We want our own drone for light shows: a small quadcopter that flies a stored path in a swarm and carries one colour-changing light the crowd sees from below. Big shows put up 5,000 at once and we'd supply several operators, so plan for 20,000 a year. We're an injection moulder with our own toolroom. Our moulds take parts up to about 200 mm square, and assembly is by hand with ordinary screwdrivers.

It has to stay inside 350 × 350 × 150 mm so the crates and take-off grid work, and under 650 g. I need 28 minutes of hover with the light off, down to an empty battery, and a 15-minute show at full white with a fifth of the charge left. The light should give at least 700 lm and run the whole show on a 30 °C evening. It must hold its place in a 10 m/s wind and survive rain to IP43. Positioning is by satellite with ground corrections, to a few centimetres, and the start time comes over the operator's Wi-Fi.

A handful of people look after hundreds of these on a dark field. They must be able to change a battery with bare hands and no tools, and fitting one must never start a rotor. Drones get bumped and grabbed, so fingers and neighbours have to be kept off the blades, and a 10 N push from outside mustn't bring anything into their path. Our loading benches plug in with a 4-way GH lead carrying USB, so keep that socket reachable from outside.

**Design reasoning**

## What 28 minutes asks of the rotors

I design for 550 g, which leaves 100 g under the limit. Each rotor then lifts 0.55 × 9.81 / 4 = 1.35 N in hover. I want twice that for climbing and gusts, so 2.7 N.

Wind: with a drag area of about 0.02 m², 10 m/s pushes with 0.6 × 10² × 0.02 = 1.2 N. The aircraft leans about 13° and needs 5.5 N of its 10.8 N.

A 140 mm propeller needs about 14 mN m at 10,000 rpm in hover, or 14.7 W at the shaft. Four take 59 W. Motor losses of about 3 W each and the electronics bring this to 73 W. Twenty-eight minutes at 73 W is 34 Wh, which sets the battery: three 3,000 mAh cells at 3.8 V hold 34.2 Wh.

## Light below, battery above, rotors between

| Choice | Taken | Alternative | Why it loses |
|---|---|---|---|
| Stack | lamp at the bottom, battery on top | battery loaded from below | a 47 mm wide pack would take the middle of a diffuser 75 mm across |
| Propeller | 140 mm | 127 mm | shaft power rises by 140/127, to about 79 W in all: 26 minutes |
| | | 162 mm | fills the 350 mm square and takes the frame to 196 mm, at the mould limit |
| Motors | hanging under the arms | standing on them | the downwash would strike arms that cover about 6 % of each disc |
| Blade guard | four equal guards, two bridges, two struts | one cage | 311 mm across, too big for the moulds |
| Battery access | hinged, sprung lid | twist-off dome | it would twist the antenna's lead, and loose domes get lost |
| Compasses | one in the lid, one on each side strut | all on the power board | the motor currents run there; the struts put them about 100 mm away |

Motor axes lie 110 mm from the body axis. Blade tips pass the diffuser by about 3 mm and the struts' feet by about 2.5 mm.

## Rotor drive

| Per rotor | Hover | Peak | Available |
|---|---|---|---|
| Thrust | 1.35 N | 2.7 N | |
| Torque | 14 mN m | 28 mN m | current limited to 5.7 A |
| Speed | 10,000 rpm | 14,500 rpm | 1,800 × 11.4 = 20,500 rpm unloaded |

The motor is a bought 2004 outrunner rated 8 A for 10 s, driving directly. At 5.3 mN m/A, peak torque takes 28 / 5.3 = 5.3 A plus idle current. Thrust pushes the bell up toward its base, so the shaft clip carries the rotor only at rest.

At peak the motors draw about 4 × (42.5 + 12) = 218 W, or 23 A from a pack sagging to 9.5 V. The cells give 24 A, the fuse is 25 A and the blade connector 30 A. The light dims at full thrust. Each motor then needs (42.5 + 12) / 5.7 = 9.6 V, so 14,500 rpm isn't assured on that sagging pack; a slightly higher KV must be worked out against the current limit.

## A frame of two shells

Upper and lower shells meet at mid-height and form waistband, hollow arms and motor pods in 1.2 mm walls. Peak thrust bends an arm at the waistband by 2.7 × 72 = 194 N mm. Even the upper half alone, a channel about 17 × 7 mm, sees only 194 × 5 / 150 = 6.5 MPa, where PC-ABS yields at about 50. The shells measure 180 mm across the pods and fit the moulds.

## A cage that is also the feet

Each guard has a half hoop of 76 mm mean radius, three spokes above and four ribs that run down to a foot arc. All four come from one mould. The diffuser's crown stands 6 mm above the floor. I expect the cage to sag 0.8 mm under the aircraft's 5.4 N, which makes it a spring of 6.7 N/mm. Over 6 mm it takes up 0.5 × 6.7 × 6² − 5.4 × 6 = 88 N mm, a touchdown at 0.57 m/s; 2.5 mm would allow only 0.16 m/s. The flight controller lands at 0.3 m/s.

## Lid, latch and battery change

The lid with its antenna weighs about 52 g, some 22 N mm about the hinge. The torsion spring gives about 35 N mm when shut, so the lid rises by itself and opens to 100°. The pack then stands 36 mm above its well and is pulled by hand off a six-blade plug.

The lid turns on two 1.7 mm screws, one from each side, because a pressed pin would need a hand press. They are tightened into the lid's lugs and turn freely in the shell's knuckles, so they don't clamp the hinge. Wear of the knuckles is to be tested.

A foam pad holds the pack down with about 5 N. The latch therefore carries (5 × 43 + 35 − 22) / 78 = 2.9 N. Its nose engages by 1 mm and the button travels 1.5 mm. The button's spring gives 4.1 N at rest and 6.1 N pressed.

Gate drivers and speed controllers have no supply until an arming line goes high, so seating a pack powers no motor.

## Getting heat out of the lamp

Twelve emitters, three of each colour, draw about 13.7 W at full white and would leave 7.5 W as heat if 45 % of it left as light. The board sits under a drawn aluminium cup whose skirt lies 0.3 mm inside the diffuser, where the propellers' draught cools it. Two pillars lead more heat to the finned heat sink. I estimate 0.17 W/K in all, so the cup runs 7.5 / 0.17 = 44 K over the air and the board, across its pad, 45 K. It dims above 85 °C.

The flight board sits on rubber dampers in a plastic carrier inside the cup. The carrier keeps the lamp's direct heat off it.

## Keeping rain out

An O-ring 1.5 mm thick in a 1.2 mm gap seals the diffuser with 20 % squeeze. The battery well has a kerb 2.5 mm high, the deck drains, meshes close the dome's slots and a silicone cover shuts the service port. The shell seams only drain, so the boards are to be varnished.

## Pieces and how they are made

At 20,000 a year every plastic piece earns a mould. Metal, silicone and foam pieces and the boards are made outside to our drawings.

| Piece | Material | Process and what it asks |
|---|---|---|
| Upper and lower shell | PC-ABS | injection moulded; about 1° draft, slides for hinge holes and window |
| Dome, diffuser | milky PC | injection moulded; slides for vents, hinge holes and barbs |
| Guards | PC | injection moulded; one slide |
| Caps, bridges, struts, button, antenna tray | PC-ABS | injection moulded |
| Carrier, battery case and lid | PC-ABS V0 | injection moulded; a battery maker solders the pack and welds its case ultrasonically |
| Propellers, two hands | PA6-GF30 | injection moulded; gate stub in a dimple, so the hub seats flat |
| Window | dark PC | injection moulded |
| Port cover, lead grommet | silicone | compression moulded |
| Heat sink | aluminium A380 | die-cast; pillars drilled and tapped |
| Heat spreader | aluminium 1050-H14, 0.91 mm | blanked and drawn |
| Lid spring, latch spring | stainless 301, 304 | coiled |
| Thermal pads, light pad | silicone | die-cut |
| Battery pad, cell liner, plug gasket | foam | die-cut |
| Six kinds of board | FR4 | etched, placed, reflowed |

Motors, cells, antennas, connectors, dampers, meshes, vent, O-ring and screws are bought.

## Wires

Three 24 AWG wires run inside each arm to a 6.5 A plug. Compass leads are pinched under the struts. The satellite receiver's lead passes a grommet in the deck and has a loop for the hinge. A 30-way flat cable with a 66 mm loop joins power and flight boards, so the carrier can hang 40 mm low while it is plugged. The Wi-Fi antenna hangs under the lamp, below all metal.

## Assembly and service

1. Motors and window go into the lower shell, then power board, struts with compasses, and heat sink.
2. The upper shell closes it with button and spring in place. The grommet follows.
3. From below come O-ring, carrier with flight board, lamp and diffuser.
4. Propellers, guards, bridges and caps follow.
5. The pack, which comes finished from the battery maker, drops in. The finished dome goes on with a screw from each side of the hinge. The port cover goes in and the receiver is plugged in last.

## Check against the brief

- **350 × 350 × 150 mm:** met, 311 × 311 × 136 mm.
- **650 g:** met, 550 g by calculation.
- **28 minutes dark:** 34.2 / 73 h = 28.1 minutes. To be tested; there is no margin, and the closer guard bars will take it below 28, so a larger battery or a thriftier rotor must be worked out first.
- **15 minutes at full white, a fifth left:** 0.8 × 34.2 / 86.7 h = 18.9 minutes. To be tested.
- **700 lm:** missed by estimate. About 800 lm expected from the emitters would need 88 % through the diffuser, and milky PC seldom passes over 85 %. The lamp needs brighter emitters, then to be tested through the diffuser.
- **Full white at 30 °C:** missed by estimate. With 7.5 W of heat the board would reach about 75 °C, and dimming would start at about 36 °C air, where the flight board's sensors get too warm. But 800 lm of mixed colours is only some 3.5 W of light, which leaves about 10 W as heat, and above 50 × 0.17 = 8.5 W it dims at 30 °C. The heat must be worked out for the brighter emitters, and the heat sink enlarged to suit.
- **10 m/s wind and centimetre positioning:** thrust suffices; holding accuracy to be tested.
- **Start time over Wi-Fi:** range to be tested, also with 5,000 aircraft listening.
- **IP43:** missed for the 4: a 1 mm wire reaches the compass boards, whose housings are open below, the open motors and, along the struts' lead channels, the inside of the waistband. The housings need covers and the channels plugs round the leads; whether the motors may stay open must be asked of the buyer. The 3, for rain, is to be tested.
- **Fingers and neighbours off the blades:** missed for fingers. The hoops meet a level neighbour first, but the gaps between the ribs are nearly 60 mm wide. Before release the guards must get closer bars above and below the whole disc, spaced so that a test finger can't reach a blade from any side. Their weight and drag come off a hover time without margin, so rotor power and battery must be worked out again.
- **10 N push:** not shown. I estimate that about 15 N closes the blade gap, but the cage is slender to save weight. Its weakest places must be worked out and tested, and hoops and ribs thickened if 10 N closes the gap there.
- **Battery by hand:** no step needs a tool; the pull off the blades is to be tested.
- **No start on fitting a battery:** rests on the arming line, which must stay low through start-up and any single fault. That isn't shown yet; the circuit is to be worked out for it and proved on the bench.
- **GH socket:** met, at the rear behind the cover.
- **200 mm moulds:** met; the largest piece is 180 mm square.
- **Assembly with screwdrivers:** met; the hinge has screws, and the pack, which needs a soldering iron and an ultrasonic welder, is finished by a battery maker in our moulded case.

Other weak spots: changing a motor means taking off guards and opening the shells, and a landing faster than about 0.57 m/s can bring the diffuser to the ground. The model below doesn't have the closer guard bars yet: it still shows the guards with their wide gaps.

design.py (build123d, millimetres) builds the pieces and their assembly, and ends with product, the parts list, where each made piece names the folder of its shop programs. Its other words: bodies: what moves as one, the first standing still; joins: how the copies of a body hold; joints: a tree, each at 0 in the pose drawn; after: joints that move first; holds_by: the pair that keeps a setting, or hand, or load; stops: copies that meet at the end of a range; springs: their two ends; cables: drawn only; order: each copy with the way it comes from, and how far; show: about six seconds of the product at work; comes_out: pulls right out; yearly: how many are made in a year; spec: the ratings, loads, sizes and flows of such a product; drives: what moves each axis; balances: it walks, flies, swims or balances. Part 1 of 2:

FILE: design.py
"""Light show quadcopter: a capsule with a hinged dome, four hanging motors and a cage that is also its feet."""
import functools
import math

from build123d import *

# The button faces +x and the hinge -x. Heights count from the floor, in the pieces too.

REACH = 110  # body axis to motor axis
ARM_ANGLES = (-45, -135, 135, 45)  # front right, rear right, rear left, front left
WALL, DOME_WALL, DIFFUSER_WALL = 1.2, 1.3, 1.4
DRAFT = 1

# Waistband, arms and pods
BAND_R, BAND_LOW, SEAM, DECK = 38, 57, 68, 81
ARM_ROOT, ARM_TIP = 30, 106
ARM_HALF = (8.8, 7)  # half width at root and tip
ARM_RISE = (7.4, 4.6)  # above the seam
ARM_DROP = (4.4, 4.2)  # below the seam
POD_R, POD_LOW, POD_TOP = 12.3, 59.5, 75
MOTOR_FACE = 62
POD_SCREW_R, POD_BOSS_TOP = 9.1, SEAM + 1.3  # the lower bosses stand over the seam and locate the upper shell
ARM_SCREW_AT, ARM_SCREW_SEAT = 47, 66.4
ARM_RIBS = (62, 78, 92)
PILOT, CLEAR, BOSS = 1.35, 2, 3.8  # for 1.7 thread-forming screws
GRILLE_W, GRILLE_TOP, FINS = 25, 76.5, 13
WINDOW_W, WINDOW_H, WINDOW_Z = 11, 5.5, 63
PORT_W, PORT_LOW = 9, 58.6
FLOOR_R, SPIGOT_R, SPIGOT_LOW = 26, 33.5, 53.6
GROOVE_W, FLANK_R = 2.1, SPIGOT_R + 1  # groove of the O-ring 66 x 1.5
BORE_R, MOUTH_R, HOOK_Z, HOOK_W = SPIGOT_R + 1.2, SPIGOT_R + 1.55, 65.2, 10  # the diffuser's bore and snap hooks
LEDGE_R, SLOT_R = MOUTH_R + 1.25, MOUTH_R + 1.6  # what the hooks catch on, and their way up to it
WELL_FLOOR, KERB_TOP = 70, DECK + 2.5

# Dome, hinge and latch
HEIGHT = 136
DIFFUSER_LOW = 6  # the crown clears the floor in a landing at up to 0.57 m/s; at rest the cage sags 0.8
SLOT_W, SLOT_H, SLOT_Z, DOME_RIB_X = 25.5, 2.2, 89, 15.5
MESH = (29, 6, 0.2)  # behind each slot
RELIEF_ANGLE, RELIEF_R, RELIEF_WALL = 36, 29, 1  # two hollows in the dome's wall, where it swings past the battery's front corners
LIP_BEVEL = 14  # the rain lip leans away from the arc of the dome's rim
COIL_D, COIL_WIRE, COIL_TURNS, COIL_PITCH, COIL_LEG = 4.5, 0.7, 10.5, 0.72, 6.8
COIL_PRELOAD, LEG_Y, LEG_SLOT = 35, COIL_TURNS * COIL_PITCH / 2, 2  # degrees with the lid open; where the legs enter the dome
HINGE_X, HINGE_Z = -43, DECK + (COIL_D + COIL_WIRE) / 2
KNUCKLE_Y, LUG_Y = (4.4, 7.6), (7.9, 12)
HINGE_PAD, SHELF_X, LID_OPEN = -38.6, HINGE_X - 0.5, 100
BUTTON_W, BUTTON_TOP, BUTTON_FACE = 11, 78, 40
BUTTON_Z, BUTTON_BACK, BUTTON_TRAVEL = 73.5, 31.6, 1.5
CHEEK_BACK, CHEEK_Y = 24.9, (5.3, 6.7)  # the button's runners
SPRING_SEAT, SPRING_D, SPRING_WIRE = 23.4, 3.8, 0.45
TONGUE_X, CATCH_Z = (34.1, 35.6), 75.4

# Cage
HUB_R, HUB_TOP, CAP_R, CAP_TOP = 13.3, 79, 11.8, 79.7
HOOK_R, COLLAR_LOW = 4.5, 72.2  # the collar that the cap's hooks catch under
HOOP_R, HOOP_W, HOOP_LOW, HOOP_TOP = 76, 3.8, 48.2, 51.6
SPOKE_ANGLES, SPOKE_W, SPOKE_BEND, KNEE = (-89.5, 0, 89.5), 4.4, 20.5, 62
FOOT_R, FOOT_W, FOOT_LOW, FOOT_TOP = 31, 3.4, 2.6, 5.8
RIB_W, STEM_W, BLEND = 5.2, 2.4, 3
RIB_ANGLES = ((25.5, 27), (75, 78))  # at the hoop and at the foot arc, to each side
TAB_ANGLE, TAB_W = 66, 6
BRIDGE_W, BRIDGE_T = 5.6, 3
STRUT_W, STRUT_TOP, STRUT_ROOT = 8, 72, 27.8
STRUT_CLIPS, COMPASS_LEAD_D = (42, 66, 90, 114), 1.2
HOUSING_W, HOUSING_D = (22.5, 18.6), 6.4  # width at foot and top; depth
POST_SIDE = REACH * math.sqrt(0.5) + HOOP_R * math.cos(math.radians(45 + SPOKE_ANGLES[2]))
POST_OUT = REACH * math.sqrt(0.5) + HOOP_R * math.sin(math.radians(45 + SPOKE_ANGLES[2]))

# Motor and propeller
BELL_R, BELL_TOP, BELL_LOW, PROP_SEAT = 12.3, 58, 50, 48
MOTOR_PCD, PROP_SCREWS, PROP_PILOT = 12, 5, 1.5
STATOR_D, STACK, STACK_Z, TEETH, TOOTH_W, MAGNETS = 20, 4, 55, 12, 1.9, 14
SHAFT_D, BEARING_D, BEARING_W, TUBE_D = 3, 7, 3, 8.6  # 683 bearings
PROP_R, PROP_HUB_D, PROP_HUB_T = 70, 11, 3.6
PROP_GATE_X, DIMPLE_D, DIMPLE_H = 3, 2.8, 0.6  # the gate's stub lies below the face that seats on the bell
# radius, leading edge, trailing edge, blade angle, thickness, height of the chord's middle
BLADE = ((4, 3.4, -3.4, 8, 2.2, 45.9), (10, 5.8, -5.4, 19, 1.8, 45), (17, 8, -7.2, 24, 1.5, 44.1),
         (28, 8, -6.8, 21, 1.4, 44.4), (40, 7, -6.2, 17, 1.3, 44.6), (52, 5.4, -5.6, 14, 1.2, 44.8),
         (62, 3.4, -5, 12, 1.1, 44.9), (67, 1.6, -4.7, 11, 1, 44.8), (PROP_R - 0.2, -1.6, -4.4, 10, 1, 44.6))
PROP_ANGLES = (64, 122, 116, -21)

# The stack inside
POWER_R, POWER_FLAT, POWER_Z, POWER_T, FET_AT = 34, 33, 64, 1.6, 19.2  # the flats leave room for the diffuser's hooks
STACK_SCREWS, EAR = (16, 58.6), (7.6, 5)  # pitch in x and y; the struts' ears
SINK_T, SINK_HALF, SINK_NOTCH, GAP_PAD_T = 1.4, 23, STRUT_W + 1.3, 1.8
PILLAR_X, PILLAR_D, PILLAR_LOW, PILLAR_THREAD = 22.5, 6, 33.5, 6  # the heat sink's two pillars, which carry the lamp
CARRIER_R, CARRIER_Z, LEG_PITCH = 32, 37.5, (51, 24)
FLIGHT_SIZE, FLIGHT_Z, FLIGHT_T, FLIGHT_HOLES = (40, 44), 45, 1.2, 30.5
DAMPER_LIP, DAMPER_WAIST, SLEEVE_D, SLEEVE_FLANGE = 2, 4, 2.4, 0.4
SPREADER_R, SPREADER_T, SPREADER_BEND, SPREADER_RIM = BORE_R - 0.35, 0.91, 3, SPIGOT_LOW - WALL - 0.3
LIGHT_R, LIGHT_FLAT, LIGHT_T, LIGHT_PAD_T = 27, 24.8, 1.6, 0.5
LIGHT_Z = PILLAR_LOW - SPREADER_T - LIGHT_PAD_T - LIGHT_T
LEAD_WAY_Y, LEAD_SLOT, COAX_HOLE, COAX_D = 27.5, (12, 3.6), 3.6, 1.13  # ways down to the lamp: its lead on the left, the antenna's on the right
GNSS_R, GNSS_Z, GNSS_T, GNSS_SCREW_R, TRAY_Z, TRAY_NOTCH = 29.8, 125, 1.2, 23, 121.2, (11.6, 11)
PACK_X, PACK_SIZE, PACK_BAY, PACK_CORNER = -2.1, (47, 45), (33, 26), 2.6  # the bay takes the cells' tabs and keys the pack: its width and reach
PACK_Z, PACK_TOP, PACK_WALL, PACK_VENT_Y = WELL_FLOOR + WALL, 119.8, 1, 15
BATTERY_PAD = (14, 11, 2)  # soft foam, about 5 N when squeezed by 0.6
PROTECTION_Z, PROTECTION_T, LINER_T = 74.8, 1, 1
CELL, CELL_Z = (44, 42, 13), PROTECTION_Z + PROTECTION_T + LINER_T  # 3 of air above the stack and half the liner let it swell by 9%
CELL_TAB, CELL_LEAD_X, CELL_LEAD_Y = 7, 12, CELL[1] / 2 + 1.9
BLADE_PLUG, BLADE_PLACES, LEG_HOLE = (17, 6), (-7, -4.5, -1.5, 1.5, 4.5, 7), 1.5  # two minus, clock, data, two plus
GASKET_W, GASKET_T, FLANGE_TOP = 3, 2, WELL_FLOOR - 1.3
COMPASS_W, COMPASS_H, COMPASS_T, COMPASS_Z, COMPASS_PLUG = (19, 16), 20, 1, 48.6, 12
GNSS_PLUG_X, COMPASS_PLUG_Y, MOTOR_PLUG_AT, PORT_PLUG_X = -29, 12.3, 28.5, -31.5
LINK_PLUG_Y, LIGHT_PLUG_Y = (-6.4, 17), (8.5, 21.3)  # on the power board and on the board below
LINK_WAYS, LINK_PITCH, LINK_MOUTH, LINK_H = 30, 0.5, 4.4, 2  # Hirose FH12
RADIO_AT, COAX_PLUG_Y = (-8.3, -2), -21
GROMMET, GROMMET_X, GNSS_LEAD_D, GNSS_LEAD_Y = (4.4, 9), -30.8, 1.5, 1.6
POWER_TOP, RECEIVER_PLUG_X = POWER_Z + POWER_T, -26.8
TOP_PLUG_H, SIDE_PLUG_OUT, SIDE_PLUG_H = 6.3, 4.1, 2.9  # JST SH, mated
WIRE_Z, WIRE_UP = POWER_TOP + 1.1, -7.8  # the phase wires' height in the arm, and where they leave the motor


def lean(height, angle=DRAFT):
    """How far a drafted wall moves over that height."""
    return abs(height) * math.tan(math.radians(angle))


def polar(radius, angle):
    return radius * math.cos(math.radians(angle)), radius * math.sin(math.radians(angle))


def outline(*corners, plane=Plane.XZ):
    """A face through corners (u, v), or (u, v, radius) where they are rounded."""
    face = Face(Wire.make_polygon([c[:2] for c in corners]))
    for u, v, radius in (c for c in corners if len(c) > 2):
        face = face.fillet_2d(radius, [face.vertices().sort_by_distance((u, v, 0))[0]])
    return plane * face


def pad(width, length, radius, z, shrink=0.0):
    """A level rectangle with round corners."""
    x, y, r = width / 2 - shrink, length / 2 - shrink, [radius - shrink] * (radius > shrink)
    return outline((x, y, *r), (-x, y, *r), (-x, -y, *r), (x, -y, *r), plane=Plane.XY.offset(z))


def oval(length, width, plane):
    with BuildSketch(plane) as sketch:
        SlotOverall(length, width)
    return sketch.sketch


def post(d, root, tip, draft=DRAFT, mode=Mode.ADD):
    """Feature: a round boss or hole of diameter d at height root, which narrows toward height tip."""
    plane, height = Plane((0, 0, root), z_dir=(0, 0, tip - root)), abs(tip - root)
    add(Solid.make_cone(d / 2, d / 2 - lean(height, draft), height, plane) if draft else Solid.make_cylinder(d / 2, height, plane), mode=mode)


def block(width, length, root, tip, radius=0.0, draft=DRAFT, mode=Mode.ADD):
    """Feature: a rib, pad or pocket of that size at height root, which narrows toward height tip."""
    ends = pad(width, length, radius, root), pad(width, length, radius, tip, lean(tip - root, draft))
    add(Solid.make_loft([end.outer_wire() for end in ends], ruled=True), mode=mode)


def pack_block(inset, root, tip, draft=0.55, mode=Mode.ADD):
    """Feature: the battery's outline with its bay, moved in by inset at height root; it narrows toward height tip."""
    with BuildPart() as body:
        with Locations((PACK_X, 0)):
            block(PACK_SIZE[0] - 2 * inset, PACK_SIZE[1] - 2 * inset, root, tip, PACK_CORNER - inset, draft)
        with Locations((PACK_X, PACK_BAY[1] / 2)):
            block(PACK_BAY[0] - 2 * inset, PACK_BAY[1] - 2 * inset, root, tip, PACK_CORNER - inset, draft)
    add(body.part, mode=mode)


def blend(width, radius, plane, sides=(1, -1)):
    """The round corners where a bar of that width leaves the plane's x axis along its y; they start just inside both."""
    half, reach = width / 2 - 0.1, radius + 0.2
    return [outline((0, -0.6), (side * (half + reach), -0.6), (side * (half + reach), -0.1), (side * half, -0.1, radius), (side * (half - 0.05), reach), (0, reach), plane=plane) for side in sides]


def level(shape, z):
    """The edges of a shape that lie at height z."""
    return shape.edges().filter_by(lambda e: abs(e.bounding_box().min.Z - z) + abs(e.bounding_box().max.Z - z) < 0.01)


def pod_screws():
    return [polar(POD_SCREW_R, angle) for angle in (-90, 0, 90)]


def pillars():
    return [(PILLAR_X, 0), (-PILLAR_X, 0)]


def on_arms(distance=0.0):
    """A place on each arm, with x pointing outward along it."""
    return [Rot(0, 0, angle) * Pos(distance, 0, 0) for angle in ARM_ANGLES]


@functools.cache
def frame_body(way, inset=0.0):
    """Waistband, arms and pods above (way 1) or below (way -1) the seam; with an inset, the room inside them."""
    band_end, pod_end, heights, corner = (DECK, POD_TOP, ARM_RISE, 0.82) if way > 0 else (BAND_LOW, POD_LOW, ARM_DROP, 0.7)
    if inset and way < 0:
        pod_end = MOTOR_FACE
    sections = []
    for x, half, height in zip((ARM_ROOT, ARM_TIP), ARM_HALF, heights):
        half, top, r = half - inset, SEAM + way * (height - inset), corner * height - inset
        slim = half - lean(height - inset, 3)
        sections.append(outline((half, SEAM), (slim, top, r), (-slim, top, r), (-half, SEAM), plane=Plane.YZ.offset(x)))
    with BuildPart() as arm:
        loft(sections, ruled=True)
    with BuildPart() as body:
        post(2 * (BAND_R - inset), SEAM, band_end - way * inset)
        with Locations(*on_arms()):
            add(arm.part)
        with Locations(*on_arms(REACH)):
            post(2 * (POD_R - inset), SEAM, pod_end - way * inset)
        if not inset:
            joints = body.edges().filter_by(lambda e: 0.2 < way * (e.center().Z - SEAM) < heights[0] and e.geom_type != GeomType.CIRCLE and e.length < 20)
            away = lambda e: math.hypot(e.center().X, e.center().Y)
            across = lambda e: abs(abs(e.center().X) - abs(e.center().Y)) < 15
            fillet([e for e in joints if across(e) and away(e) < 50], 5)
            joints = body.edges().filter_by(lambda e: 0.2 < way * (e.center().Z - SEAM) < heights[1] + 0.5 and e.geom_type != GeomType.CIRCLE and e.length < 20)
            fillet([e for e in joints if 90 < away(e) < 103], 1.9)
    return body.part


def cup(rim_r, rim, waist, shoulder, crown, pole, inset=0.0):
    """The section of dome or diffuser: from the rim through waist and shoulder (r, z) to a flat crown of that radius at height pole."""
    way = 1 if pole > rim else -1
    start, end = Vector(rim_r - inset, rim), Vector(crown, pole - way * inset)
    through = [Vector(waist[0] - inset, waist[1]), Vector(shoulder[0] - 0.8 * inset, shoulder[1] - 0.6 * way * inset)]
    side = Edge.make_spline([start, *through, end], tangents=[Vector(-0.02, way), Vector(-1, 0.04 * way)])
    return Plane.XZ * Face(Wire([side, *Wire.make_polygon([end, (0, end.Y), (0, rim), start], close=False).edges()]))


def dome_section(inset=0.0):
    return cup(BAND_R - 0.2, DECK, (36.2, 109), (30.8, 128.2), 16, HEIGHT, inset)


def diffuser_section(inset=0.0):
    return cup(BAND_R - 0.6, BAND_LOW, (36.2, 28.5), (32.2, 10.5), 20, DIFFUSER_LOW, inset)


def spoke_section():
    """Hub, spoke and post of a guard, as a section about the motor axis."""
    inner, outer = HOOP_R - HOOP_W / 2 + 0.1, HOOP_R + HOOP_W / 2 - 0.1
    return outline((0, POD_TOP), (SPOKE_BEND, POD_TOP, 18), (inner - 0.3, KNEE - 3, 2), (inner, HOOP_LOW + 1),
                   (outer, HOOP_LOW + 1), (outer - 0.4, KNEE, 4), (SPOKE_BEND + 0.5, HUB_TOP, 22), (0, HUB_TOP))


def basket_section(depth=(0.0, 1.8), rim=FOOT_R + 1):
    """The bowl that the ribs lie on, between two depths under its inner face."""
    sides = []
    for d in depth:
        top, neck = (HOOP_R - HOOP_W / 2 - 0.05 + 0.85 * d, (HOOP_LOW + HOOP_TOP) / 2), (HOOP_R - HOOP_W / 2 - 0.15 + 0.85 * d, HOOP_LOW - 1.5 - 0.2 * d)
        belly, heel = (62 + 0.84 * d, 23.5 - 0.54 * d), (44 + 0.45 * d, FOOT_TOP - 0.6 - d)
        with BuildLine() as side:
            Line(top, neck)
            ThreePointArc(neck, belly, heel)
            Line(heel, (rim, heel[1]))
            fillet(side.vertices().sort_by_distance((*heel, 0))[0], 5 + d)
        sides.append((side.edges(), top, (rim, heel[1])))
    (upper, a, b), (lower, c, d) = sides
    return Plane.XZ * Face(Wire([*upper, *lower, Edge.make_line(a, c), Edge.make_line(b, d)]))


def rib_bars(width):
    """The four ribs of a guard from above."""
    bars = []
    for top, foot in ((side * a, side * b) for a, b in RIB_ANGLES for side in (1, -1)):
        start, end = Vector(polar(FOOT_R + FOOT_W / 2, foot)), Vector(polar(HOOP_R + 3, top))
        half = (end - start).normalized().rotate(Axis.Z, 90) * (width / 2)
        bars.append(Face(Wire.make_polygon([start - half, end - half, end + half, start + half])))
    return bars


def sector(inner, outer, angle):
    """Part of a ring, that angle to each side of +x."""
    arcs = [Edge.make_three_point_arc(polar(r, -angle), (r, 0), polar(r, angle)) for r in (inner, outer)]
    return Face(Wire([*arcs, *(Edge.make_line(polar(inner, a), polar(outer, a)) for a in (-angle, angle))]))


def at_radius(vertices, radius):
    return [v for v in vertices if abs(math.hypot(v.X, v.Y) - radius) < 0.1]


def star_plan(z, grow=0.0):
    """Hub and spokes of a guard from above."""
    with BuildSketch(Plane.XY.offset(z)) as plan:
        Circle(HUB_R + 0.3 + grow)
        for angle in SPOKE_ANGLES:
            Rectangle(HOOP_R + 4, SPOKE_W + 2 * grow, angle, align=(Align.MIN, Align.CENTER))
        fillet([v for v in at_radius(plan.vertices(), HUB_R + 0.3 + grow) if v.X > -5], 4)
    return plan.sketch


def make_guard():
    with BuildPart() as star:
        extrude(star_plan(HOOP_LOW), HUB_TOP - HOOP_LOW + 1, taper=0.7)
        revolve(spoke_section().rotate(Axis.Z, 180), Axis.Z, mode=Mode.INTERSECT)
        sides = [f for f in star.faces() if abs(f.normal_at().Z - math.sin(math.radians(0.7))) < 0.002]
        rims = [e for f in sides for e in f.edges() if sum(e in g.edges() for g in sides) == 1 and e.bounding_box().max.Z > HOOP_TOP]
        fillet(rims, 0.7)
    with BuildPart() as ribs:
        for bar in rib_bars(RIB_W):
            extrude(bar.moved(Pos(0, 0, HOOP_TOP)), HOOP_TOP, (0, 0, -1), taper=0.6)
        for (top, foot), side in ((angles, side) for angles in RIB_ANGLES for side in (1, -1)):
            under_hoop = Plane((*polar(HOOP_R - 2, side * (top + 0.1)), HOOP_LOW), x_dir=(*polar(1, side * top - 90), 0), z_dir=(*polar(1, side * top), 0))
            extrude(blend(RIB_W - 0.1, BLEND, under_hoop), 4, both=True)
            at_foot = Plane((*polar(FOOT_R + FOOT_W - 0.3, side * foot), FOOT_TOP), x_dir=(*polar(1, side * foot - 90), 0), z_dir=(0, 0, 1))
            extrude(blend(RIB_W - 1, BLEND, at_foot, (1, -1) if foot < 45 else (side,)), FOOT_TOP - 1, (0, 0, -1))
        revolve(basket_section().rotate(Axis.Z, 180), Axis.Z, mode=Mode.INTERSECT)
    with BuildPart() as stems:
        for bar in rib_bars(STEM_W):
            extrude(bar.moved(Pos(0, 0, HOOP_TOP)), HOOP_TOP, (0, 0, -1), taper=0.6)
        revolve(basket_section((1, 3.8), FOOT_R + 2.4).rotate(Axis.Z, 180), Axis.Z, mode=Mode.INTERSECT)
    with BuildPart() as foot:
        with BuildSketch(Plane.XY.offset(FOOT_TOP)) as plan:
            add(sector(FOOT_R, FOOT_R + FOOT_W, RIB_ANGLES[1][1] + 4.8))
            fillet(at_radius(plan.vertices(), FOOT_R), 2.2)
        extrude(amount=FOOT_LOW - FOOT_TOP, taper=2)
        for side in (1, -1):
            with Locations(Rot(0, 0, side * TAB_ANGLE) * Pos(FOOT_R + 1.3, 0, 0)):
                block(1.8, TAB_W, FOOT_LOW + 0.5, 0, 0.5, 2)
    with BuildPart() as guard:
        inner, outer, middle = HOOP_R - HOOP_W / 2, HOOP_R + HOOP_W / 2, (HOOP_LOW + HOOP_TOP) / 2
        end = SPOKE_ANGLES[2] + math.degrees((SPOKE_W / 2 + 0.1) / HOOP_R)
        section = outline((inner, middle), (inner + 0.05, HOOP_LOW, 0.6), (outer - 0.05, HOOP_LOW, 0.6), (outer, middle), (outer - 0.05, HOOP_TOP, 0.9), (inner + 0.05, HOOP_TOP, 0.9))
        revolve(section.rotate(Axis.Z, -end), Axis.Z, 2 * end)
        add([star.part, ribs.part, stems.part, foot.part])
        for angle, sides in zip(SPOKE_ANGLES, ((1,), (1, -1), (-1,))):
            on_hoop = Plane((*polar(HOOP_R - 0.1, angle), HOOP_TOP - 0.1), x_dir=(*polar(1, angle + 90), 0), z_dir=(*polar(1, angle), 0))
            extrude(blend(SPOKE_W - 0.1, BLEND, on_hoop, sides), 1.15, both=True)
        post(2 * CAP_R + 0.2, HUB_TOP + 1, HUB_TOP - 0.4, 0, Mode.SUBTRACT)  # the cap's seat
        post(2 * CAP_R - 1.4, HUB_TOP, POD_TOP + WALL, mode=Mode.SUBTRACT)
        with Locations((0.3 - CAP_R, 0)):
            block(1.8, 4, HUB_TOP + 0.1, HUB_TOP - 1.4, 0.5, mode=Mode.SUBTRACT)  # a blade gets under the cap here
        post(2 * (HOOK_R + WALL) + 0.2, HUB_TOP, POD_TOP - 1, 0, Mode.SUBTRACT)  # for the pod's collar
        with Locations(*pod_screws()):
            post(CLEAR, HUB_TOP, POD_TOP - 1, 0, Mode.SUBTRACT)
        with Locations(*(polar(HOOP_R, angle) for angle in SPOKE_ANGLES[::2])):
            post(PILOT + 0.05, HOOP_LOW, HOOP_LOW + 5.2, 0.5, Mode.SUBTRACT)  # for bridge and strut
    return guard.part


def make_pod_cap():
    under, catch = HUB_TOP - 0.4, COLLAR_LOW
    with BuildPart() as cap:
        post(2 * CAP_R, under, CAP_TOP, 0)
        fillet(level(cap, CAP_TOP), 0.5)
        back, face = HOOK_R - 1.2, HOOK_R - 0.2
        hook = outline((back - 0.1, under), (back, catch - 2), (face - 0.05, catch - 2), (face + 0.6, catch - 0.8), (face + 0.6, catch - 0.6), (face, catch), (face, under))  # ramped both ways
        for angle in (0, 180):
            extrude(hook.rotate(Axis.Z, angle), 1.2, both=True)
    return cap.part


def make_bridge():
    with BuildPart() as bridge:
        block(BRIDGE_W, 2 * POST_SIDE + BRIDGE_W, HOOP_LOW - BRIDGE_T, HOOP_LOW, 2.4)
        fillet(level(bridge, HOOP_LOW), 0.5)
        block(3.5, 2 * POST_SIDE + 3.5, HOOP_LOW - BRIDGE_T, HOOP_LOW - 1.4, 1.6, mode=Mode.SUBTRACT)  # hides the screw heads
        with Locations((0, POST_SIDE), (0, -POST_SIDE)):
            post(CLEAR, HOOP_LOW, HOOP_LOW - 2, 0, Mode.SUBTRACT)
    return bridge.part


def housing_section(inset=0.0, below=0.0):
    """The compass housing with its two feet, seen along the strut."""
    low, foot, top = HOOP_LOW - BRIDGE_T - below, HOUSING_W[0] / 2 - inset, HOUSING_W[1] / 2 - inset
    tip, shelf = POST_SIDE + BRIDGE_W / 2 - 0.85 * inset, HOOP_LOW - 1.15 * inset
    right = [(tip, low), (tip - 0.1, shelf, 1 - inset / 2), (foot, shelf, 2 + inset), (top, STRUT_TOP - inset, 2.4 - inset)]
    return outline(*right, *((-c[0], *c[1:]) for c in right[::-1]))


def housing_room():
    """The inside of the compass housing and its feet, open below and toward the body."""
    back, low = POST_OUT + BRIDGE_W / 2 - HOUSING_D, HOOP_LOW - BRIDGE_T
    with BuildPart() as room:
        extrude(housing_section(WALL, 1).moved(Pos(0, POST_OUT - 3, 0)), 6, (0, 1, 0))
        with Locations((0, POST_OUT)):
            block(70, 3.6, low - 1, STRUT_TOP, draft=0.6, mode=Mode.INTERSECT)
        x0, x1 = HOUSING_W[0] / 2 - WALL + 0.35, HOUSING_W[1] / 2 - WALL
        extrude(outline((x0, low - 1), (x1, STRUT_TOP - WALL, 1.2), (-x1, STRUT_TOP - WALL, 1.2), (-x0, low - 1)).moved(Pos(0, back - 1, 0)), HOUSING_D - 2, (0, 1, 0))
    return room.part


def make_strut():
    face, back, low = POST_OUT + BRIDGE_W / 2, POST_OUT + BRIDGE_W / 2 - HOUSING_D, HOOP_LOW - BRIDGE_T
    with BuildPart() as strut:
        extrude(housing_section().moved(Pos(0, back - 1, 0)), HOUSING_D + 2, (0, 1, 0))
        with Locations((0, face - HOUSING_D / 2)):
            block(3 * POST_SIDE, HOUSING_D, low, STRUT_TOP + 1, 0, 0.6, Mode.INTERSECT)
        fillet(strut.faces().sort_by(Axis.Y)[-1].edges().sort_by(Axis.Z)[1:], 0.8)
        with Locations((0, face - HOUSING_D / 2)):  # rounds the feet's ends
            block(2 * POST_SIDE + BRIDGE_W + 0.1, HOUSING_D + 0.1, low, STRUT_TOP + 1, 2.4, 0.6, Mode.INTERSECT)
        beam = outline((STRUT_W / 2, SEAM), (STRUT_W / 2 - 0.1, STRUT_TOP, 0.7), (0.1 - STRUT_W / 2, STRUT_TOP, 0.7), (-STRUT_W / 2, SEAM))
        extrude(beam.moved(Pos(0, STRUT_ROOT, 0)), back + 0.6 - STRUT_ROOT, (0, 1, 0))
        behind = Plane((0, back + lean(STRUT_TOP - low, 0.6), STRUT_TOP), x_dir=(-1, 0, 0), z_dir=(0, 0, 1))
        extrude(blend(STRUT_W - 0.2, BLEND - 0.5, behind), WALL, (0, 0, -1))
        for side in (1, -1):  # ears between power board and heat sink
            with Locations((side * (STACK_SCREWS[0] / 2 - 1.2), STACK_SCREWS[1] / 2)):
                block(*EAR, SEAM, POWER_Z + POWER_T, draft=0)
            with Locations((side * STACK_SCREWS[0] / 2, STACK_SCREWS[1] / 2), (side * POST_SIDE, POST_OUT)):
                post(CLEAR, SEAM, 0, 0, Mode.SUBTRACT)
        with Locations((0, (STRUT_ROOT + back) / 2)):
            block(STRUT_W - 2 * WALL, back - STRUT_ROOT + 3, SEAM, STRUT_TOP - WALL, draft=0, mode=Mode.SUBTRACT)  # the lead's channel
        with Locations(*((side * (COMPASS_LEAD_D + 1.1), y) for y in STRUT_CLIPS for side in (1, -1))):
            block(2.4, 1, STRUT_TOP - WALL, SEAM + 0.1, draft=0.6)  # ribs that pinch the lead
        add(housing_room(), mode=Mode.SUBTRACT)
    return strut.part


def blade_chord(row, share):
    """The point of a blade's camber line at that share of the chord, from the leading edge."""
    radius, lead, trail, angle, _, middle = row
    y = lead + (trail - lead) * share
    return Vector(radius, y, middle + (y - (lead + trail) / 2) * math.tan(math.radians(angle)) + 0.16 * (lead - trail) * share * (1 - share))


def blade_section(row):
    shares, fullness, edge = (0, 0.25, 0.5, 0.75, 1), (0, 0.95, 0.95, 0.55, 0), 0.8
    faces = [[blade_chord(row, s) + Vector(0, 0, way * (edge + (row[4] - edge) * f) / 2) for s, f in zip(shares, fullness)] for way in (1, -1)]
    ends = [Edge.make_line(faces[0][i], faces[1][i]) for i in (0, -1)]
    return Face(Wire([Edge.make_spline(faces[0], parameters=shares), ends[1], Edge.make_spline(faces[1], parameters=shares), ends[0]]))


@functools.cache
def make_propeller_ccw():
    with BuildPart() as blade:
        loft([blade_section(row) for row in BLADE])
    with BuildPart() as propeller:
        post(PROP_HUB_D, PROP_SEAT, PROP_SEAT - PROP_HUB_T, 0)
        chamfer(propeller.edges().filter_by(GeomType.CIRCLE), 0.35)
        with PolarLocations(0, 2):
            add(blade.part)
        with Locations((0, PROP_SCREWS / 2), (0, -PROP_SCREWS / 2)):
            post(2.1, PROP_SEAT, 0, 0, Mode.SUBTRACT)
        post(PROP_PILOT + 0.1, PROP_SEAT, 0, 0, Mode.SUBTRACT)
        with PolarLocations(PROP_GATE_X, 2):
            post(DIMPLE_D, PROP_SEAT, PROP_SEAT - DIMPLE_H, mode=Mode.SUBTRACT)  # one takes the gate, the other keeps the balance
    return propeller.part


def make_propeller_cw():
    with BuildPart() as propeller:
        add(mirror(make_propeller_ccw(), Plane.XZ, mode=Mode.PRIVATE))
    return propeller.part


def clipped(features, way):
    """Ribs and bosses, trimmed to the middle of the shell's wall."""
    return features & frame_body(way, WALL / 2)


def hinge_cheeks(profile, span, low):
    """The two knuckles or lugs of the hinge: that side view between two distances from the middle."""
    with BuildPart() as cheeks:
        extrude(profile, span[1] + 1, both=True)
        with Locations((HINGE_X, sum(span) / 2), (HINGE_X, -sum(span) / 2)):
            block(20, span[1] - span[0], low, low + 20, draft=0.6, mode=Mode.INTERSECT)
    return cheeks.part


def hinge_hole(d):
    return Solid.make_cylinder(d / 2, 2 * LUG_Y[1] + 2, Plane((HINGE_X, -LUG_Y[1] - 1, HINGE_Z), z_dir=(0, 1, 0)))


def notch(width, top, radius, plane, low=SEAM - 1):
    """An opening that stands on the seam, with round upper corners."""
    slim = width / 2 - lean(top - low)
    return outline((width / 2, low), (slim, top, radius), (-slim, top, radius), (-width / 2, low), plane=plane)


def make_upper_shell():
    roof = DECK - WALL
    with BuildPart() as inner:
        for distance in ARM_RIBS:
            with Locations(*on_arms(distance)):
                block(0.95, 20, POD_TOP, SEAM + 0.3, draft=0.6)
        for angle in (-90, 0, 90):
            with Locations(*(pod * Rot(0, 0, angle) * Pos(POD_SCREW_R + 0.8, 0, 0) for pod in on_arms(REACH))):
                block(5.6, BOSS + 0.4, POD_TOP, POD_BOSS_TOP, 1.8, 0.6)
        for side in (1, -1):  # the button's guides
            with Locations((29.9, side * (CHEEK_Y[1] + 0.65))):
                block(16, 1.1, roof + 0.1, WELL_FLOOR + 1, draft=0.6)
        with Locations(*((-30.4, side * y) for side in (1, -1) for y in (KNUCKLE_Y[1] - 1, sum(LUG_Y) / 2))):  # they brace the hinge against the battery well
            block(15, 1.2, roof + 0.1, WELL_FLOOR + 1, draft=0.6)
    with BuildPart() as shell:
        add(frame_body(1))
        with Locations((HINGE_PAD + 3, 0)):
            block(6, 2 * LUG_Y[1], SEAM, DECK, 0.6, 0.6)
        fillet([e for e in level(shell, POD_TOP) if e.geom_type == GeomType.CIRCLE], 0.3)
        add(frame_body(1, WALL), mode=Mode.SUBTRACT)
        add(clipped(inner.part, 1))
        post(2 * BAND_R - 3.6, DECK, DECK + 2, LIP_BEVEL)  # rain lip under the dome
        post(2 * BAND_R - 5.8, DECK + 2, DECK, mode=Mode.SUBTRACT)
        block(8, 2 * BAND_R, DECK + 3, DECK, draft=0, mode=Mode.SUBTRACT)  # the deck drains under the dome's slots
        pack_block(-0.3 - WALL, roof + 0.1, WELL_FLOOR, 0.6)  # battery well, with a kerb above the lip
        pack_block(-0.35 - WALL, DECK, KERB_TOP, DRAFT)
        pack_block(-0.3, KERB_TOP, PACK_Z, 0.6, Mode.SUBTRACT)
        block(BLADE_PLUG[0] + 0.6, BLADE_PLUG[1] + 0.6, PACK_Z, WELL_FLOOR, 1, mode=Mode.SUBTRACT)
        with Locations((SPRING_SEAT - 0.5, 0)):
            block(1 + 2 * lean(roof - BUTTON_Z, 0.6), 6, roof, WELL_FLOOR + 1, draft=0.6)
        with Locations((GROMMET_X, 0)):
            block(*GROMMET, DECK, roof, 1, mode=Mode.SUBTRACT)  # passes the receiver's plug
        with Locations((sum(TONGUE_X) / 2 + 0.2, 0)):
            block(3, 8, DECK, roof, 0.4, 0, Mode.SUBTRACT)  # passes the dome's tongue
            block(4, 10, DECK + 3, DECK, draft=0, mode=Mode.SUBTRACT)
        for side in (1, -1):
            extrude(notch(GRILLE_W + 0.3, GRILLE_TOP + 0.1, 1.2, Plane.XZ.offset(side * 32)), 8, (0, -side, 0), mode=Mode.SUBTRACT)
        extrude(notch(BUTTON_W + 0.45, BUTTON_TOP + 0.15, 2.6, Plane.YZ.offset(35.6)), 5, (1, 0, 0), mode=Mode.SUBTRACT)
        with Locations(*on_arms(ARM_SCREW_AT)):
            post(BOSS + 0.1, SEAM + 6, SEAM - 0.6, 0.6)
            post(PILOT + 0.05, SEAM - 0.6, SEAM + 5.4, 0.5, Mode.SUBTRACT)
        with Locations(*on_arms(REACH)):
            post(2 * (HOOK_R + WALL), POD_TOP, POD_TOP + WALL)
            post(2 * (HOOK_R + WALL), POD_TOP - WALL, COLLAR_LOW)
            post(2 * HOOK_R, HUB_TOP, COLLAR_LOW, 0, Mode.SUBTRACT)
        with Locations(*(pod * Pos(*at) for pod in on_arms(REACH) for at in pod_screws())):
            post(CLEAR + 0.05, POD_TOP, SEAM, 0.6, Mode.SUBTRACT)
        rear, front = HINGE_X - 3, HINGE_X + 4.5
        root = [(HINGE_PAD + 0.8, DECK - 0.1), (HINGE_PAD + 0.8, SEAM), (HINGE_PAD, SEAM), (HINGE_PAD - 0.1, DECK - 6.8), (HINGE_X + 1.6, DECK - 1.6, 2)]
        eye = [(rear, DECK - 0.6, 2.4), (rear + 0.1, HINGE_Z + 2.9, 2.6), (front - 0.15, HINGE_Z + 2.9, 3.5), (front, DECK - 0.1)]
        knuckle = outline(*root, *eye)
        add(hinge_cheeks(knuckle, KNUCKLE_Y, SEAM))
        shelf = knuckle & outline((SHELF_X - 0.2, SEAM), (SHELF_X, DECK - 0.2), (0, DECK - 0.2), (0, SEAM))  # under the spring
        extrude(shelf, KNUCKLE_Y[0] + 0.3, both=True)
        add(hinge_hole(CLEAR - 0.1), mode=Mode.SUBTRACT)  # the hinge's screws turn in the knuckles
    return shell.part


def window_outline(x, grow=0.0):
    return oval(WINDOW_W + 2 * grow, WINDOW_H + 2 * grow, Plane.YZ.shift_origin((0, 0, WINDOW_Z)).offset(x))


def make_lower_shell():
    floor, bed = BAND_LOW + WALL, MOTOR_FACE + WALL
    with BuildPart() as inner:
        for distance in ARM_RIBS:  # combs that keep the phase wires in the middle
            with Locations(*(arm * Pos(0, side * 7, 0) for arm in on_arms(distance) for side in (1, -1))):
                block(0.95, 8.4, bed, SEAM - 0.3, draft=0.6)
        for angle in (-90, 0, 90):
            with Locations(*(pod * Rot(0, 0, angle) * Pos(POD_SCREW_R + 0.8, 0, 0) for pod in on_arms(REACH))):
                block(5.6, BOSS + 0.3, MOTOR_FACE, SEAM, 1.8, 0.6)
        for side in (1, -1):  # they carry the hinge's thrust past the port
            with Locations((-32, side * (PORT_W / 2 + 1.4))):
                block(11, 1.3, floor - 0.1, POWER_Z - 0.4, draft=0.6)
            for y in (LUG_Y[0] + 0.9, LUG_Y[1] - 0.6):  # under the hinge's pad, round the power board's edge
                with Locations((-math.sqrt((POWER_R + 0.5) ** 2 - (y - 0.6) ** 2) - 2.5, side * y)):
                    block(5, 1.25, floor - 0.1, SEAM, draft=0.6)
        with Locations((-31, 0)):
            block(8.4, PORT_W + 2, floor - 0.1, floor + 1.3)
    with BuildPart() as ledges:  # the diffuser's hooks catch on them
        ramp = (SLOT_R, BAND_LOW), (SLOT_R - 0.05, HOOK_Z - 3.2), (LEDGE_R + 0.03, HOOK_Z - 2), (LEDGE_R, HOOK_Z)  # a hook bends only once its root is at the O-ring
        revolve(outline(*ramp, (BAND_R - 0.6, HOOK_Z), (BAND_R - 0.6, BAND_LOW)), Axis.Z)
        block(HOOK_W + 0.7, 100, BAND_LOW, HOOK_Z, mode=Mode.INTERSECT)
    with BuildPart() as slots:  # they pass the hooks, and drain the gutter outside the O-ring
        post(2 * SLOT_R + 0.04, BAND_LOW, floor, 0)
        post(2 * FLANK_R + 0.1, BAND_LOW, floor, 0, Mode.SUBTRACT)
        block(HOOK_W + 0.6, 100, BAND_LOW, floor, draft=0, mode=Mode.INTERSECT)
    with BuildPart() as shell:
        add(frame_body(-1))
        for side in (1, -1):  # guide ribs beside the port
            with Locations((-BAND_R + 0.7, side * (PORT_W / 2 + 2.3))):
                block(3.4, 4.2, SEAM, BAND_LOW, 0.7)
        add(frame_body(-1, WALL), mode=Mode.SUBTRACT)
        add(clipped(inner.part, -1))
        post(2 * SPIGOT_R, BAND_LOW, SPIGOT_LOW, 0.6)  # floor and upper flank of the O-ring's groove; the carrier's flange is the lower
        post(2 * FLANK_R, BAND_LOW, SPIGOT_LOW + GROOVE_W)
        post(2 * (SPIGOT_R - WALL) - 0.1, SPIGOT_LOW, BAND_LOW, mode=Mode.SUBTRACT)
        add(slots.part, mode=Mode.SUBTRACT)
        add(ledges.part)
        post(2 * (FLOOR_R + WALL), floor, floor + 1.8)  # kerb: rain from seam and grilles stays in the gutter
        post(2 * FLOOR_R, floor + 1.8, BAND_LOW, mode=Mode.SUBTRACT)
        with Locations((0, BAND_R - 1), (0, 1 - BAND_R)):
            block(3, 3.4, BAND_LOW, BAND_LOW + 0.6, draft=3, mode=Mode.SUBTRACT)  # drains, under the struts
        with GridLocations(*STACK_SCREWS, 2, 2):
            post(BOSS + 0.3, floor, POWER_Z)
            post(PILOT + 0.05, POWER_Z, floor, 0.5, Mode.SUBTRACT)
        with GridLocations(*LEG_PITCH, 2, 2):
            post(BOSS + 0.2, floor, POWER_Z - 1.6)
            post(PILOT + 0.05, BAND_LOW, POWER_Z - 1.6, 0.5, Mode.SUBTRACT)
        with Locations(*on_arms(ARM_SCREW_AT)):
            post(5.9, SEAM - 3.6, SEAM)
            post(BOSS + 0.1, SEAM, SEAM - 0.6, 0, Mode.SUBTRACT)
            post(3.7, SEAM - 5, ARM_SCREW_SEAT, mode=Mode.SUBTRACT)
            post(CLEAR, SEAM, ARM_SCREW_SEAT, 0, Mode.SUBTRACT)
        with Locations(*on_arms(REACH)):
            post(2 * (POD_R - WALL) - 0.2, POD_LOW, MOTOR_FACE, mode=Mode.SUBTRACT)
            post(7, bed, MOTOR_FACE, 0, Mode.SUBTRACT)
            with PolarLocations(MOTOR_PCD / 2, 4, 45):
                post(2.2, bed, MOTOR_FACE, 0, Mode.SUBTRACT)
            with Locations((WIRE_UP - 0.4, 0)):
                block(3.6, 5.4, bed, MOTOR_FACE, 1, 0, Mode.SUBTRACT)
            with Locations((WIRE_UP / 2, 0)):
                block(-WIRE_UP, 3.2, bed, MOTOR_FACE, draft=0, mode=Mode.SUBTRACT)  # joins both holes to a slot 13 long, which passes the motor's plug
        with Locations(*(pod * Pos(*at) for pod in on_arms(REACH) for at in pod_screws())):
            post(BOSS - 0.05, SEAM, POD_BOSS_TOP)
            post(PILOT + 0.05, POD_BOSS_TOP, bed, 0.5, Mode.SUBTRACT)
        extrude(window_outline(35), 5, (1, 0, 0), mode=Mode.SUBTRACT)
        extrude(notch(PORT_W, PORT_LOW, 0.8, Plane.YZ.offset(-35), SEAM), 6, (-1, 0, 0), mode=Mode.SUBTRACT)
    return shell.part


def dome_bosses():
    return [polar(GNSS_SCREW_R, angle) for angle in (0, 120, 240)]


def vent_outline(y=0.0):
    return oval(SLOT_W, SLOT_H, Plane.XZ.shift_origin((0, 0, SLOT_Z)).offset(-y))


def catch_outline(x):
    sill = CATCH_Z - 0.15
    return outline((2.2, sill), (2.2, CATCH_Z + 2.8), (-2.2, CATCH_Z + 2.8), (-2.2, sill), plane=Plane.YZ.offset(x))


def make_dome():
    inner, outer = TONGUE_X
    with BuildPart() as inside:
        with Locations(*dome_bosses()):
            post(BOSS + 0.3, HEIGHT, GNSS_Z + GNSS_T, 0.6)
        with Locations((inner + 2, 0)):  # the tongue's root runs out in the wall
            block(4 + 2 * lean(GNSS_Z - DECK, 0.6), 7 + 2 * lean(GNSS_Z - DECK, 0.6), GNSS_Z, DECK, draft=0.6)
        with Locations(*((x * DOME_RIB_X, y * 34.5) for x in (1, -1) for y in (1, -1))):  # ribs beside the slots, which show through the wall
            block(1.8, 8, TRAY_Z, KERB_TOP + 1, draft=0.55)
        revolve(dome_section(WALL / 2), Axis.Z, mode=Mode.INTERSECT)
    with BuildPart() as relief:  # it follows the wall and runs out upward
        revolve(outline((0, DECK), (RELIEF_R, DECK), (RELIEF_R - 0.3, DECK + 11), (RELIEF_R - 1.3, DECK + 20), (0, DECK + 20)), Axis.Z)
    with BuildPart() as dome:
        revolve(dome_section(), Axis.Z)
        reach, drop = HINGE_PAD - HINGE_X, -4.4  # the lug's tail meets the waistband when the lid is open
        tail = Vector(reach + lean(HINGE_Z + drop - SEAM, 0.6), drop).rotate(Axis.Z, -LID_OPEN) + (HINGE_X, HINGE_Z)
        lug = outline((-35, DECK), (HINGE_X + 3.4, DECK, 1), (HINGE_X + 2, tail.Y + 0.3, 2), (tail.X, tail.Y), (tail.X + 0.2, HINGE_Z + 1.5, 3), (HINGE_X - 1.4, HINGE_Z + 5, 3), (-35, HINGE_Z + 6.6))
        add(hinge_cheeks(lug, LUG_Y, tail.Y - 0.1))
        revolve(dome_section(DOME_WALL), Axis.Z, mode=Mode.SUBTRACT)
        with Locations(*(polar(BAND_R - 0.2 - RELIEF_WALL - RELIEF_R, side * RELIEF_ANGLE) for side in (1, -1))):
            add(relief.part, mode=Mode.SUBTRACT)
        add(inside.part)
        low = CATCH_Z - 2.3
        extrude(outline((inner, DECK), (inner + 0.07, low + 0.5), (inner + 0.3, low), (outer - 0.5, low), (outer - 0.07, low + 1), (outer, DECK)), 3.5, both=True)
        extrude(catch_outline(inner - 1), 4, (1, 0, 0), mode=Mode.SUBTRACT)
        with Locations(*dome_bosses()):
            post(PILOT + 0.1, GNSS_Z + GNSS_T, GNSS_Z + GNSS_T + 6.6, 0.5, Mode.SUBTRACT)
        extrude(vent_outline(), BAND_R + 1, both=True, mode=Mode.SUBTRACT)
        for y, height in ((LEG_Y, COIL_D + COIL_WIRE), (-LEG_Y, 2 * COIL_WIRE)):  # a slot for each of the spring's legs
            with Locations((-BAND_R, y)):
                block(6, LEG_SLOT, DECK, DECK + height, draft=2, mode=Mode.SUBTRACT)
        add(hinge_hole(PILOT + 0.1), mode=Mode.SUBTRACT)  # and are tightened into the lugs
    return dome.part


def make_vent_mesh():
    with BuildPart() as mesh:  # as it lies on the dome's wall
        revolve(dome_section(DOME_WALL), Axis.Z)
        revolve(dome_section(DOME_WALL + MESH[2]), Axis.Z, mode=Mode.SUBTRACT)
        extrude(oval(*MESH[:2], Plane.XZ.shift_origin((0, 0, SLOT_Z))), BAND_R, (0, 1, 0), mode=Mode.INTERSECT)
    return mesh.part


def make_diffuser():
    with BuildPart() as hooks:  # they stand outside the O-ring and are ramped both ways, so a pull of about 40 N takes the cup off
        face, barb = LEDGE_R - 0.04, LEDGE_R + 0.46
        revolve(outline((MOUTH_R, BAND_LOW), (face + 0.08, BAND_LOW), (face, HOOK_Z - 0.05), (barb, HOOK_Z + 0.55), (barb - 0.01, HOOK_Z + 0.8),
                        (face - 0.15, HOOK_Z + 2.2), (MOUTH_R + 0.1, HOOK_Z + 2.2)), Axis.Z)
        block(HOOK_W, 100, BAND_LOW, SEAM, mode=Mode.INTERSECT)
    with BuildPart() as diffuser:
        revolve(diffuser_section(), Axis.Z)
        revolve(diffuser_section(DIFFUSER_WALL), Axis.Z, mode=Mode.SUBTRACT)
        bore = (MOUTH_R, BAND_LOW), (BORE_R, BAND_LOW - 1.3), (BORE_R - lean(BAND_LOW - 17.5, 0.6), 17.5)  # with a lead-in for the O-ring
        revolve(outline(*bore, (BORE_R + 0.1, 17.5), (BORE_R + 1.8, BAND_LOW)), Axis.Z)
        add(hooks.part)
    return diffuser.part

def make_latch_button():
    low, high, half = SEAM + SINK_T + 0.15, DECK - WALL - 0.2, BUTTON_W / 2
    web = TONGUE_X[0] - 1.1
    with BuildPart() as cheeks:  # they run between heat sink and deck, and stop on the waistband over their whole height
        with Locations(*(((CHEEK_BACK + BAND_R) / 2, side * sum(CHEEK_Y) / 2) for side in (1, -1))):
            block(BAND_R - CHEEK_BACK, CHEEK_Y[1] - CHEEK_Y[0], low, high, draft=0.6)
        post(2 * (BAND_R - WALL), SEAM, DECK, mode=Mode.INTERSECT)
    with BuildPart() as button:
        extrude(notch(BUTTON_W, BUTTON_TOP, 2.5, Plane.YZ.offset(BUTTON_FACE), SEAM + 0.15), 2.1, (-1, 0, 0))
        with Locations((BUTTON_FACE - 1.05, 0)):
            block(2.1, BUTTON_W + 2, SEAM, DECK, draft=0.6, mode=Mode.INTERSECT)
        fillet(button.faces().sort_by(Axis.X)[-1].edges().sort_by(Axis.Z)[1:], 0.6)
        add(cheeks.part)
        for side in (1, -1):  # links that straddle the tongue
            with Locations((BUTTON_FACE - 3.5, side * (half - 0.65))):
                block(4, 1.3, low, BUTTON_TOP - 2.5, draft=0.6)
        with Locations(((BUTTON_BACK + web) / 2, 0)):
            block(web - BUTTON_BACK, sum(CHEEK_Y), low, high, draft=0.6)
        nose = outline((web - 0.5, CATCH_Z), (TONGUE_X[0] + 1, CATCH_Z), (TONGUE_X[0] + 1, CATCH_Z + 0.5), (TONGUE_X[0] - 0.3, CATCH_Z + 2.5), (web - 0.5, CATCH_Z + 2.5))
        extrude(nose, 1.9, both=True)
        add(Solid.make_cylinder(1.3, BUTTON_BACK + 0.5 - SPRING_SEAT - BUTTON_TRAVEL, Plane((BUTTON_BACK + 0.5, 0, BUTTON_Z), z_dir=(-1, 0, 0))))  # spring peg and inner stop
    return button.part


def make_latch_spring():
    with BuildPart() as spring:
        post(SPRING_D, 0, BUTTON_BACK - SPRING_SEAT, 0)
        post(SPRING_D - 2 * SPRING_WIRE, 0, BUTTON_BACK - SPRING_SEAT, 0, Mode.SUBTRACT)
    return spring.part


def make_lid_spring():
    length = COIL_TURNS * COIL_PITCH
    with BuildPart() as spring:
        with BuildSketch(Plane.XZ):
            with Locations((COIL_D / 2, 0)):
                RectangleRounded(COIL_WIRE + 0.1, length + COIL_WIRE + 0.1, 0.15)
        revolve(axis=Axis.Z)
        for side in (1, -1):
            add(Solid.make_cylinder(COIL_WIRE / 2, COIL_LEG, Plane((0, side * COIL_D / 2, -side * length / 2), z_dir=(1, 0, 0))))
    return spring.part


def make_window():
    with BuildPart() as flange:
        extrude(window_outline(35.1, 1.2), 3, (1, 0, 0))
        add(frame_body(-1, WALL + 0.03), mode=Mode.INTERSECT)
    with BuildPart() as window:
        extrude(window_outline(35.6, -0.05), 4, (1, 0, 0))
        post(2 * BAND_R, SEAM, BAND_LOW, mode=Mode.INTERSECT)
        add(flange.part)
    return window.part


def make_port_cover():
    with BuildPart() as cover:
        extrude(notch(PORT_W + 0.25, PORT_LOW, 0.8, Plane.YZ.offset(-37.5), SEAM), 1.9, (1, 0, 0))
        with Locations((-37.5, PORT_W / 2 - 0.8, (SEAM + PORT_LOW) / 2)):
            Box(1.6, 2, 6.5, mode=Mode.SUBTRACT)
        with Locations((-35.6, 0, POWER_Z - 2.2)):
            Box(4.4, 6.7, 3.1, align=(Align.MIN, Align.CENTER, Align.CENTER))  # plugs the socket's mouth
        lip = outline((-37.5, PORT_LOW + 2), (-38.3, PORT_LOW + 2), (-38.3, PORT_LOW + 1.1), (-39.1, PORT_LOW + 1.1), (-39.1, PORT_LOW + 3.1, 0.6), (-37.5, PORT_LOW + 3.1))
        extrude(lip, 2.5, both=True)  # a nail hooks behind it
        with Locations((-33.9, 0, SEAM - 1.15)):  # tether, whose head is wider than the port
            Box(3.4, 2, 1)
        with Locations((-31.6, 0, SEAM - 1.15)):
            Box(1.2, PORT_W + 1.2, 1.6)
    return cover.part


def make_lead_grommet():
    roof = DECK - WALL
    with BuildPart() as grommet:  # it is clipped onto the GNSS lead from the side, grips it and shuts the deck's hole
        block(GROMMET[0] + 2, GROMMET[1] + 2, DECK, DECK + 1.2, 2)
        block(GROMMET[0] + 0.25, GROMMET[1] + 0.25, DECK, roof, 1.1)
        block(GROMMET[0] + 0.7, GROMMET[1] + 0.7, roof, roof - 1.6, 1.3, 20)
        with Locations((0, GNSS_LEAD_Y), (0, -GNSS_LEAD_Y)):
            post(GNSS_LEAD_D, DECK + 2, roof - 2, 0, Mode.SUBTRACT)
            with Locations((GROMMET[0] / 2, 0)):
                block(GROMMET[0], 0.8, DECK + 2, roof - 2, draft=0, mode=Mode.SUBTRACT)
    return grommet.part


def make_heat_sink():
    top, half, pitch = SEAM + SINK_T, GRILLE_W / 2, (GRILLE_W - 1.2) / (FINS - 1)
    rim = lambda x, depth: math.sqrt((BAND_R - 0.2 - depth) ** 2 - x * x)
    with BuildPart() as end:
        crest = []
        for x in (pitch * (i - (FINS - 1) / 2) for i in range(FINS)):
            crest += [(x - 0.6, rim(x - 0.6, 1.2)), (x - 0.46, rim(x, 0)), (x + 0.46, rim(x, 0)), (x + 0.6, rim(x + 0.6, 1.2))]
        extrude(outline(*crest, (half, 30), (-half, 30), plane=Plane.XY.offset(SEAM)), GRILLE_TOP - SEAM, (0, 0, 1))
        post(2 * BAND_R - 5.4, GRILLE_TOP, SEAM, 3, Mode.SUBTRACT)
        extrude(notch(GRILLE_W + 0.1, GRILLE_TOP - 0.01, 1.2, Plane.XZ), 50, both=True, mode=Mode.INTERSECT)
    with BuildPart() as sink:
        with BuildSketch(Plane.XY.offset(SEAM)) as plate:
            RectangleRounded(2 * SINK_HALF, 2 * SINK_HALF, 7)
            Rectangle(GRILLE_W - 0.4, 2 * BAND_R)
            Rectangle(BAND_R, 2 * CHEEK_Y[1] + 1, align=(Align.MIN, Align.CENTER))  # carries the latch button
            RectangleRounded(2 * PILLAR_X + PILLAR_D + 1.6, 2 * CHEEK_Y[1] + 1, 1)
            Circle(BAND_R - 2.2, mode=Mode.INTERSECT)
            fillet(plate.vertices().filter_by(lambda v: abs(max(abs(v.X), abs(v.Y)) - SINK_HALF) < 0.01 and min(abs(v.X), abs(v.Y)) < half), 2)
            RectangleRounded(*(side + 2 * GASKET_W + 1 for side in BLADE_PLUG), 1.5, mode=Mode.SUBTRACT)
            with GridLocations(*STACK_SCREWS, 2, 2):
                Circle(1.1, mode=Mode.SUBTRACT)
        extrude(amount=SINK_T)
        with PolarLocations(0, 2):
            add(end.part)
            with Locations((0, COMPASS_PLUG_Y + 14.3)):
                block(SINK_NOTCH, 34, SEAM, STRUT_TOP + 0.1, 1, 1.5, Mode.SUBTRACT)
        with Locations(*pillars()):
            post(PILLAR_D, SEAM, PILLAR_LOW, 0.85)
            post(2, PILLAR_LOW, PILLAR_LOW + PILLAR_THREAD, 0, Mode.SUBTRACT)
            post(1.6, PILLAR_LOW, PILLAR_LOW + PILLAR_THREAD + 1.5, 0, Mode.SUBTRACT)
    return sink.part


def lead_ways():
    """The slot for the lamp's lead and the hole for the antenna's, through carrier and spreader."""
    with BuildSketch() as ways:
        with Locations((0, LEAD_WAY_Y)):
            RectangleRounded(*LEAD_SLOT, 1)
        with Locations((0, -LEAD_WAY_Y)):
            Circle(COAX_HOLE / 2)
    return ways.sketch


def make_carrier():
    """It holds the flight board and screens it from the lamp, which it doesn't touch."""
    top, damper, flange = CARRIER_Z + WALL, FLIGHT_Z - DAMPER_LIP, SPIGOT_LOW - WALL
    with BuildPart() as carrier:
        post(2 * CARRIER_R, SPIGOT_LOW, CARRIER_Z)
        fillet(level(carrier, CARRIER_Z), 1.5)
        post(2 * FLANK_R, SPIGOT_LOW, flange, 3)  # keeps the O-ring in its groove
        post(2 * (CARRIER_R - WALL), SPIGOT_LOW, top, mode=Mode.SUBTRACT)
        with GridLocations(*LEG_PITCH, 2, 2):
            post(6.6, top, BAND_LOW)
        with GridLocations(FLIGHT_HOLES, FLIGHT_HOLES, 2, 2):
            post(BOSS + 0.4, top, damper)
            post(PILOT + 0.05, damper, CARRIER_Z, 0.5, Mode.SUBTRACT)
        with GridLocations(*LEG_PITCH, 2, 2):
            post(4.3, CARRIER_Z, BAND_LOW - 1.5, mode=Mode.SUBTRACT)
            post(CLEAR, BAND_LOW, BAND_LOW - 2, 0, Mode.SUBTRACT)
        with Locations(*pillars()):
            post(PILLAR_D + 0.4, CARRIER_Z, top, mode=Mode.SUBTRACT)
        extrude(lead_ways(), top, mode=Mode.SUBTRACT)
    return carrier.part


def make_antenna_tray():
    with BuildPart() as tray:
        post(2 * GNSS_R, GNSS_Z, TRAY_Z)
        fillet(level(tray, TRAY_Z), 1.2)
        post(2 * GNSS_R - 2, GNSS_Z, TRAY_Z + 1, mode=Mode.SUBTRACT)
        with Locations(*dome_bosses()):
            post(5.9, TRAY_Z + 1, GNSS_Z)
            post(3.8, TRAY_Z, GNSS_Z - 1.5, mode=Mode.SUBTRACT)
            post(CLEAR, GNSS_Z, TRAY_Z, 0, Mode.SUBTRACT)
        with Locations((-GNSS_R, 0)):
            block(*TRAY_NOTCH, GNSS_Z, TRAY_Z, 1, mode=Mode.SUBTRACT)  # the receiver's plug stands out through it
    return tray.part


def make_battery_case():
    rim, ceiling = PACK_Z + PACK_WALL, PACK_TOP - PACK_WALL
    with BuildPart() as room:
        pack_block(PACK_WALL, rim, ceiling)
        fillet(level(room, ceiling), 1)
    with BuildPart() as case:
        pack_block(0, rim, PACK_TOP)
        fillet(level(case, PACK_TOP), 1 + PACK_WALL)
        add(room.part, mode=Mode.SUBTRACT)
        with Locations((PACK_X, PACK_VENT_Y)):
            post(3, PACK_TOP, ceiling, mode=Mode.SUBTRACT)  # vent
    return case.part


def make_battery_lid():
    """It shuts the case from below."""
    rim = PACK_Z + PACK_WALL
    with BuildPart() as lid:
        pack_block(0, rim, PACK_Z, 15)
        with Locations((PACK_X, 0)):  # a frame that locates the case for welding and carries the board all round
            block(*(side - 2 * PACK_WALL - 0.1 for side in PACK_SIZE), rim, PROTECTION_Z, PACK_CORNER - PACK_WALL)
            block(*(side - 4 * PACK_WALL - 0.4 for side in PACK_SIZE), PROTECTION_Z, rim, 0.8, mode=Mode.SUBTRACT)
        block(BLADE_PLUG[0] + 1.24, BLADE_PLUG[1] + 1.24, PACK_Z, rim, 0.9, mode=Mode.SUBTRACT)
    return lid.part


def spreader_section(inset=0.0, rim=SPREADER_RIM):
    """All within the cup's outer face, or within a face that lies further in by inset."""
    low, side = PILLAR_LOW - SPREADER_T + inset, lambda z: SPREADER_R - inset + (z - SPREADER_RIM) * lean(1, 0.6)
    return outline((0, low), (side(low), low, SPREADER_BEND + SPREADER_T - inset), (side(rim), rim), (0, rim))


def make_heat_spreader():
    """A drawn cup: its floor is screwed to the heat sink's pillars, and its skirt lines the diffuser, which the propellers' draught cools."""
    with BuildPart() as spreader:
        revolve(spreader_section(), Axis.Z)
        revolve(spreader_section(SPREADER_T), Axis.Z, mode=Mode.SUBTRACT)
        with Locations(*pillars()):
            post(2.2, 0, CARRIER_Z, 0, Mode.SUBTRACT)
        extrude(lead_ways(), CARRIER_Z, mode=Mode.SUBTRACT)
    return spreader.part
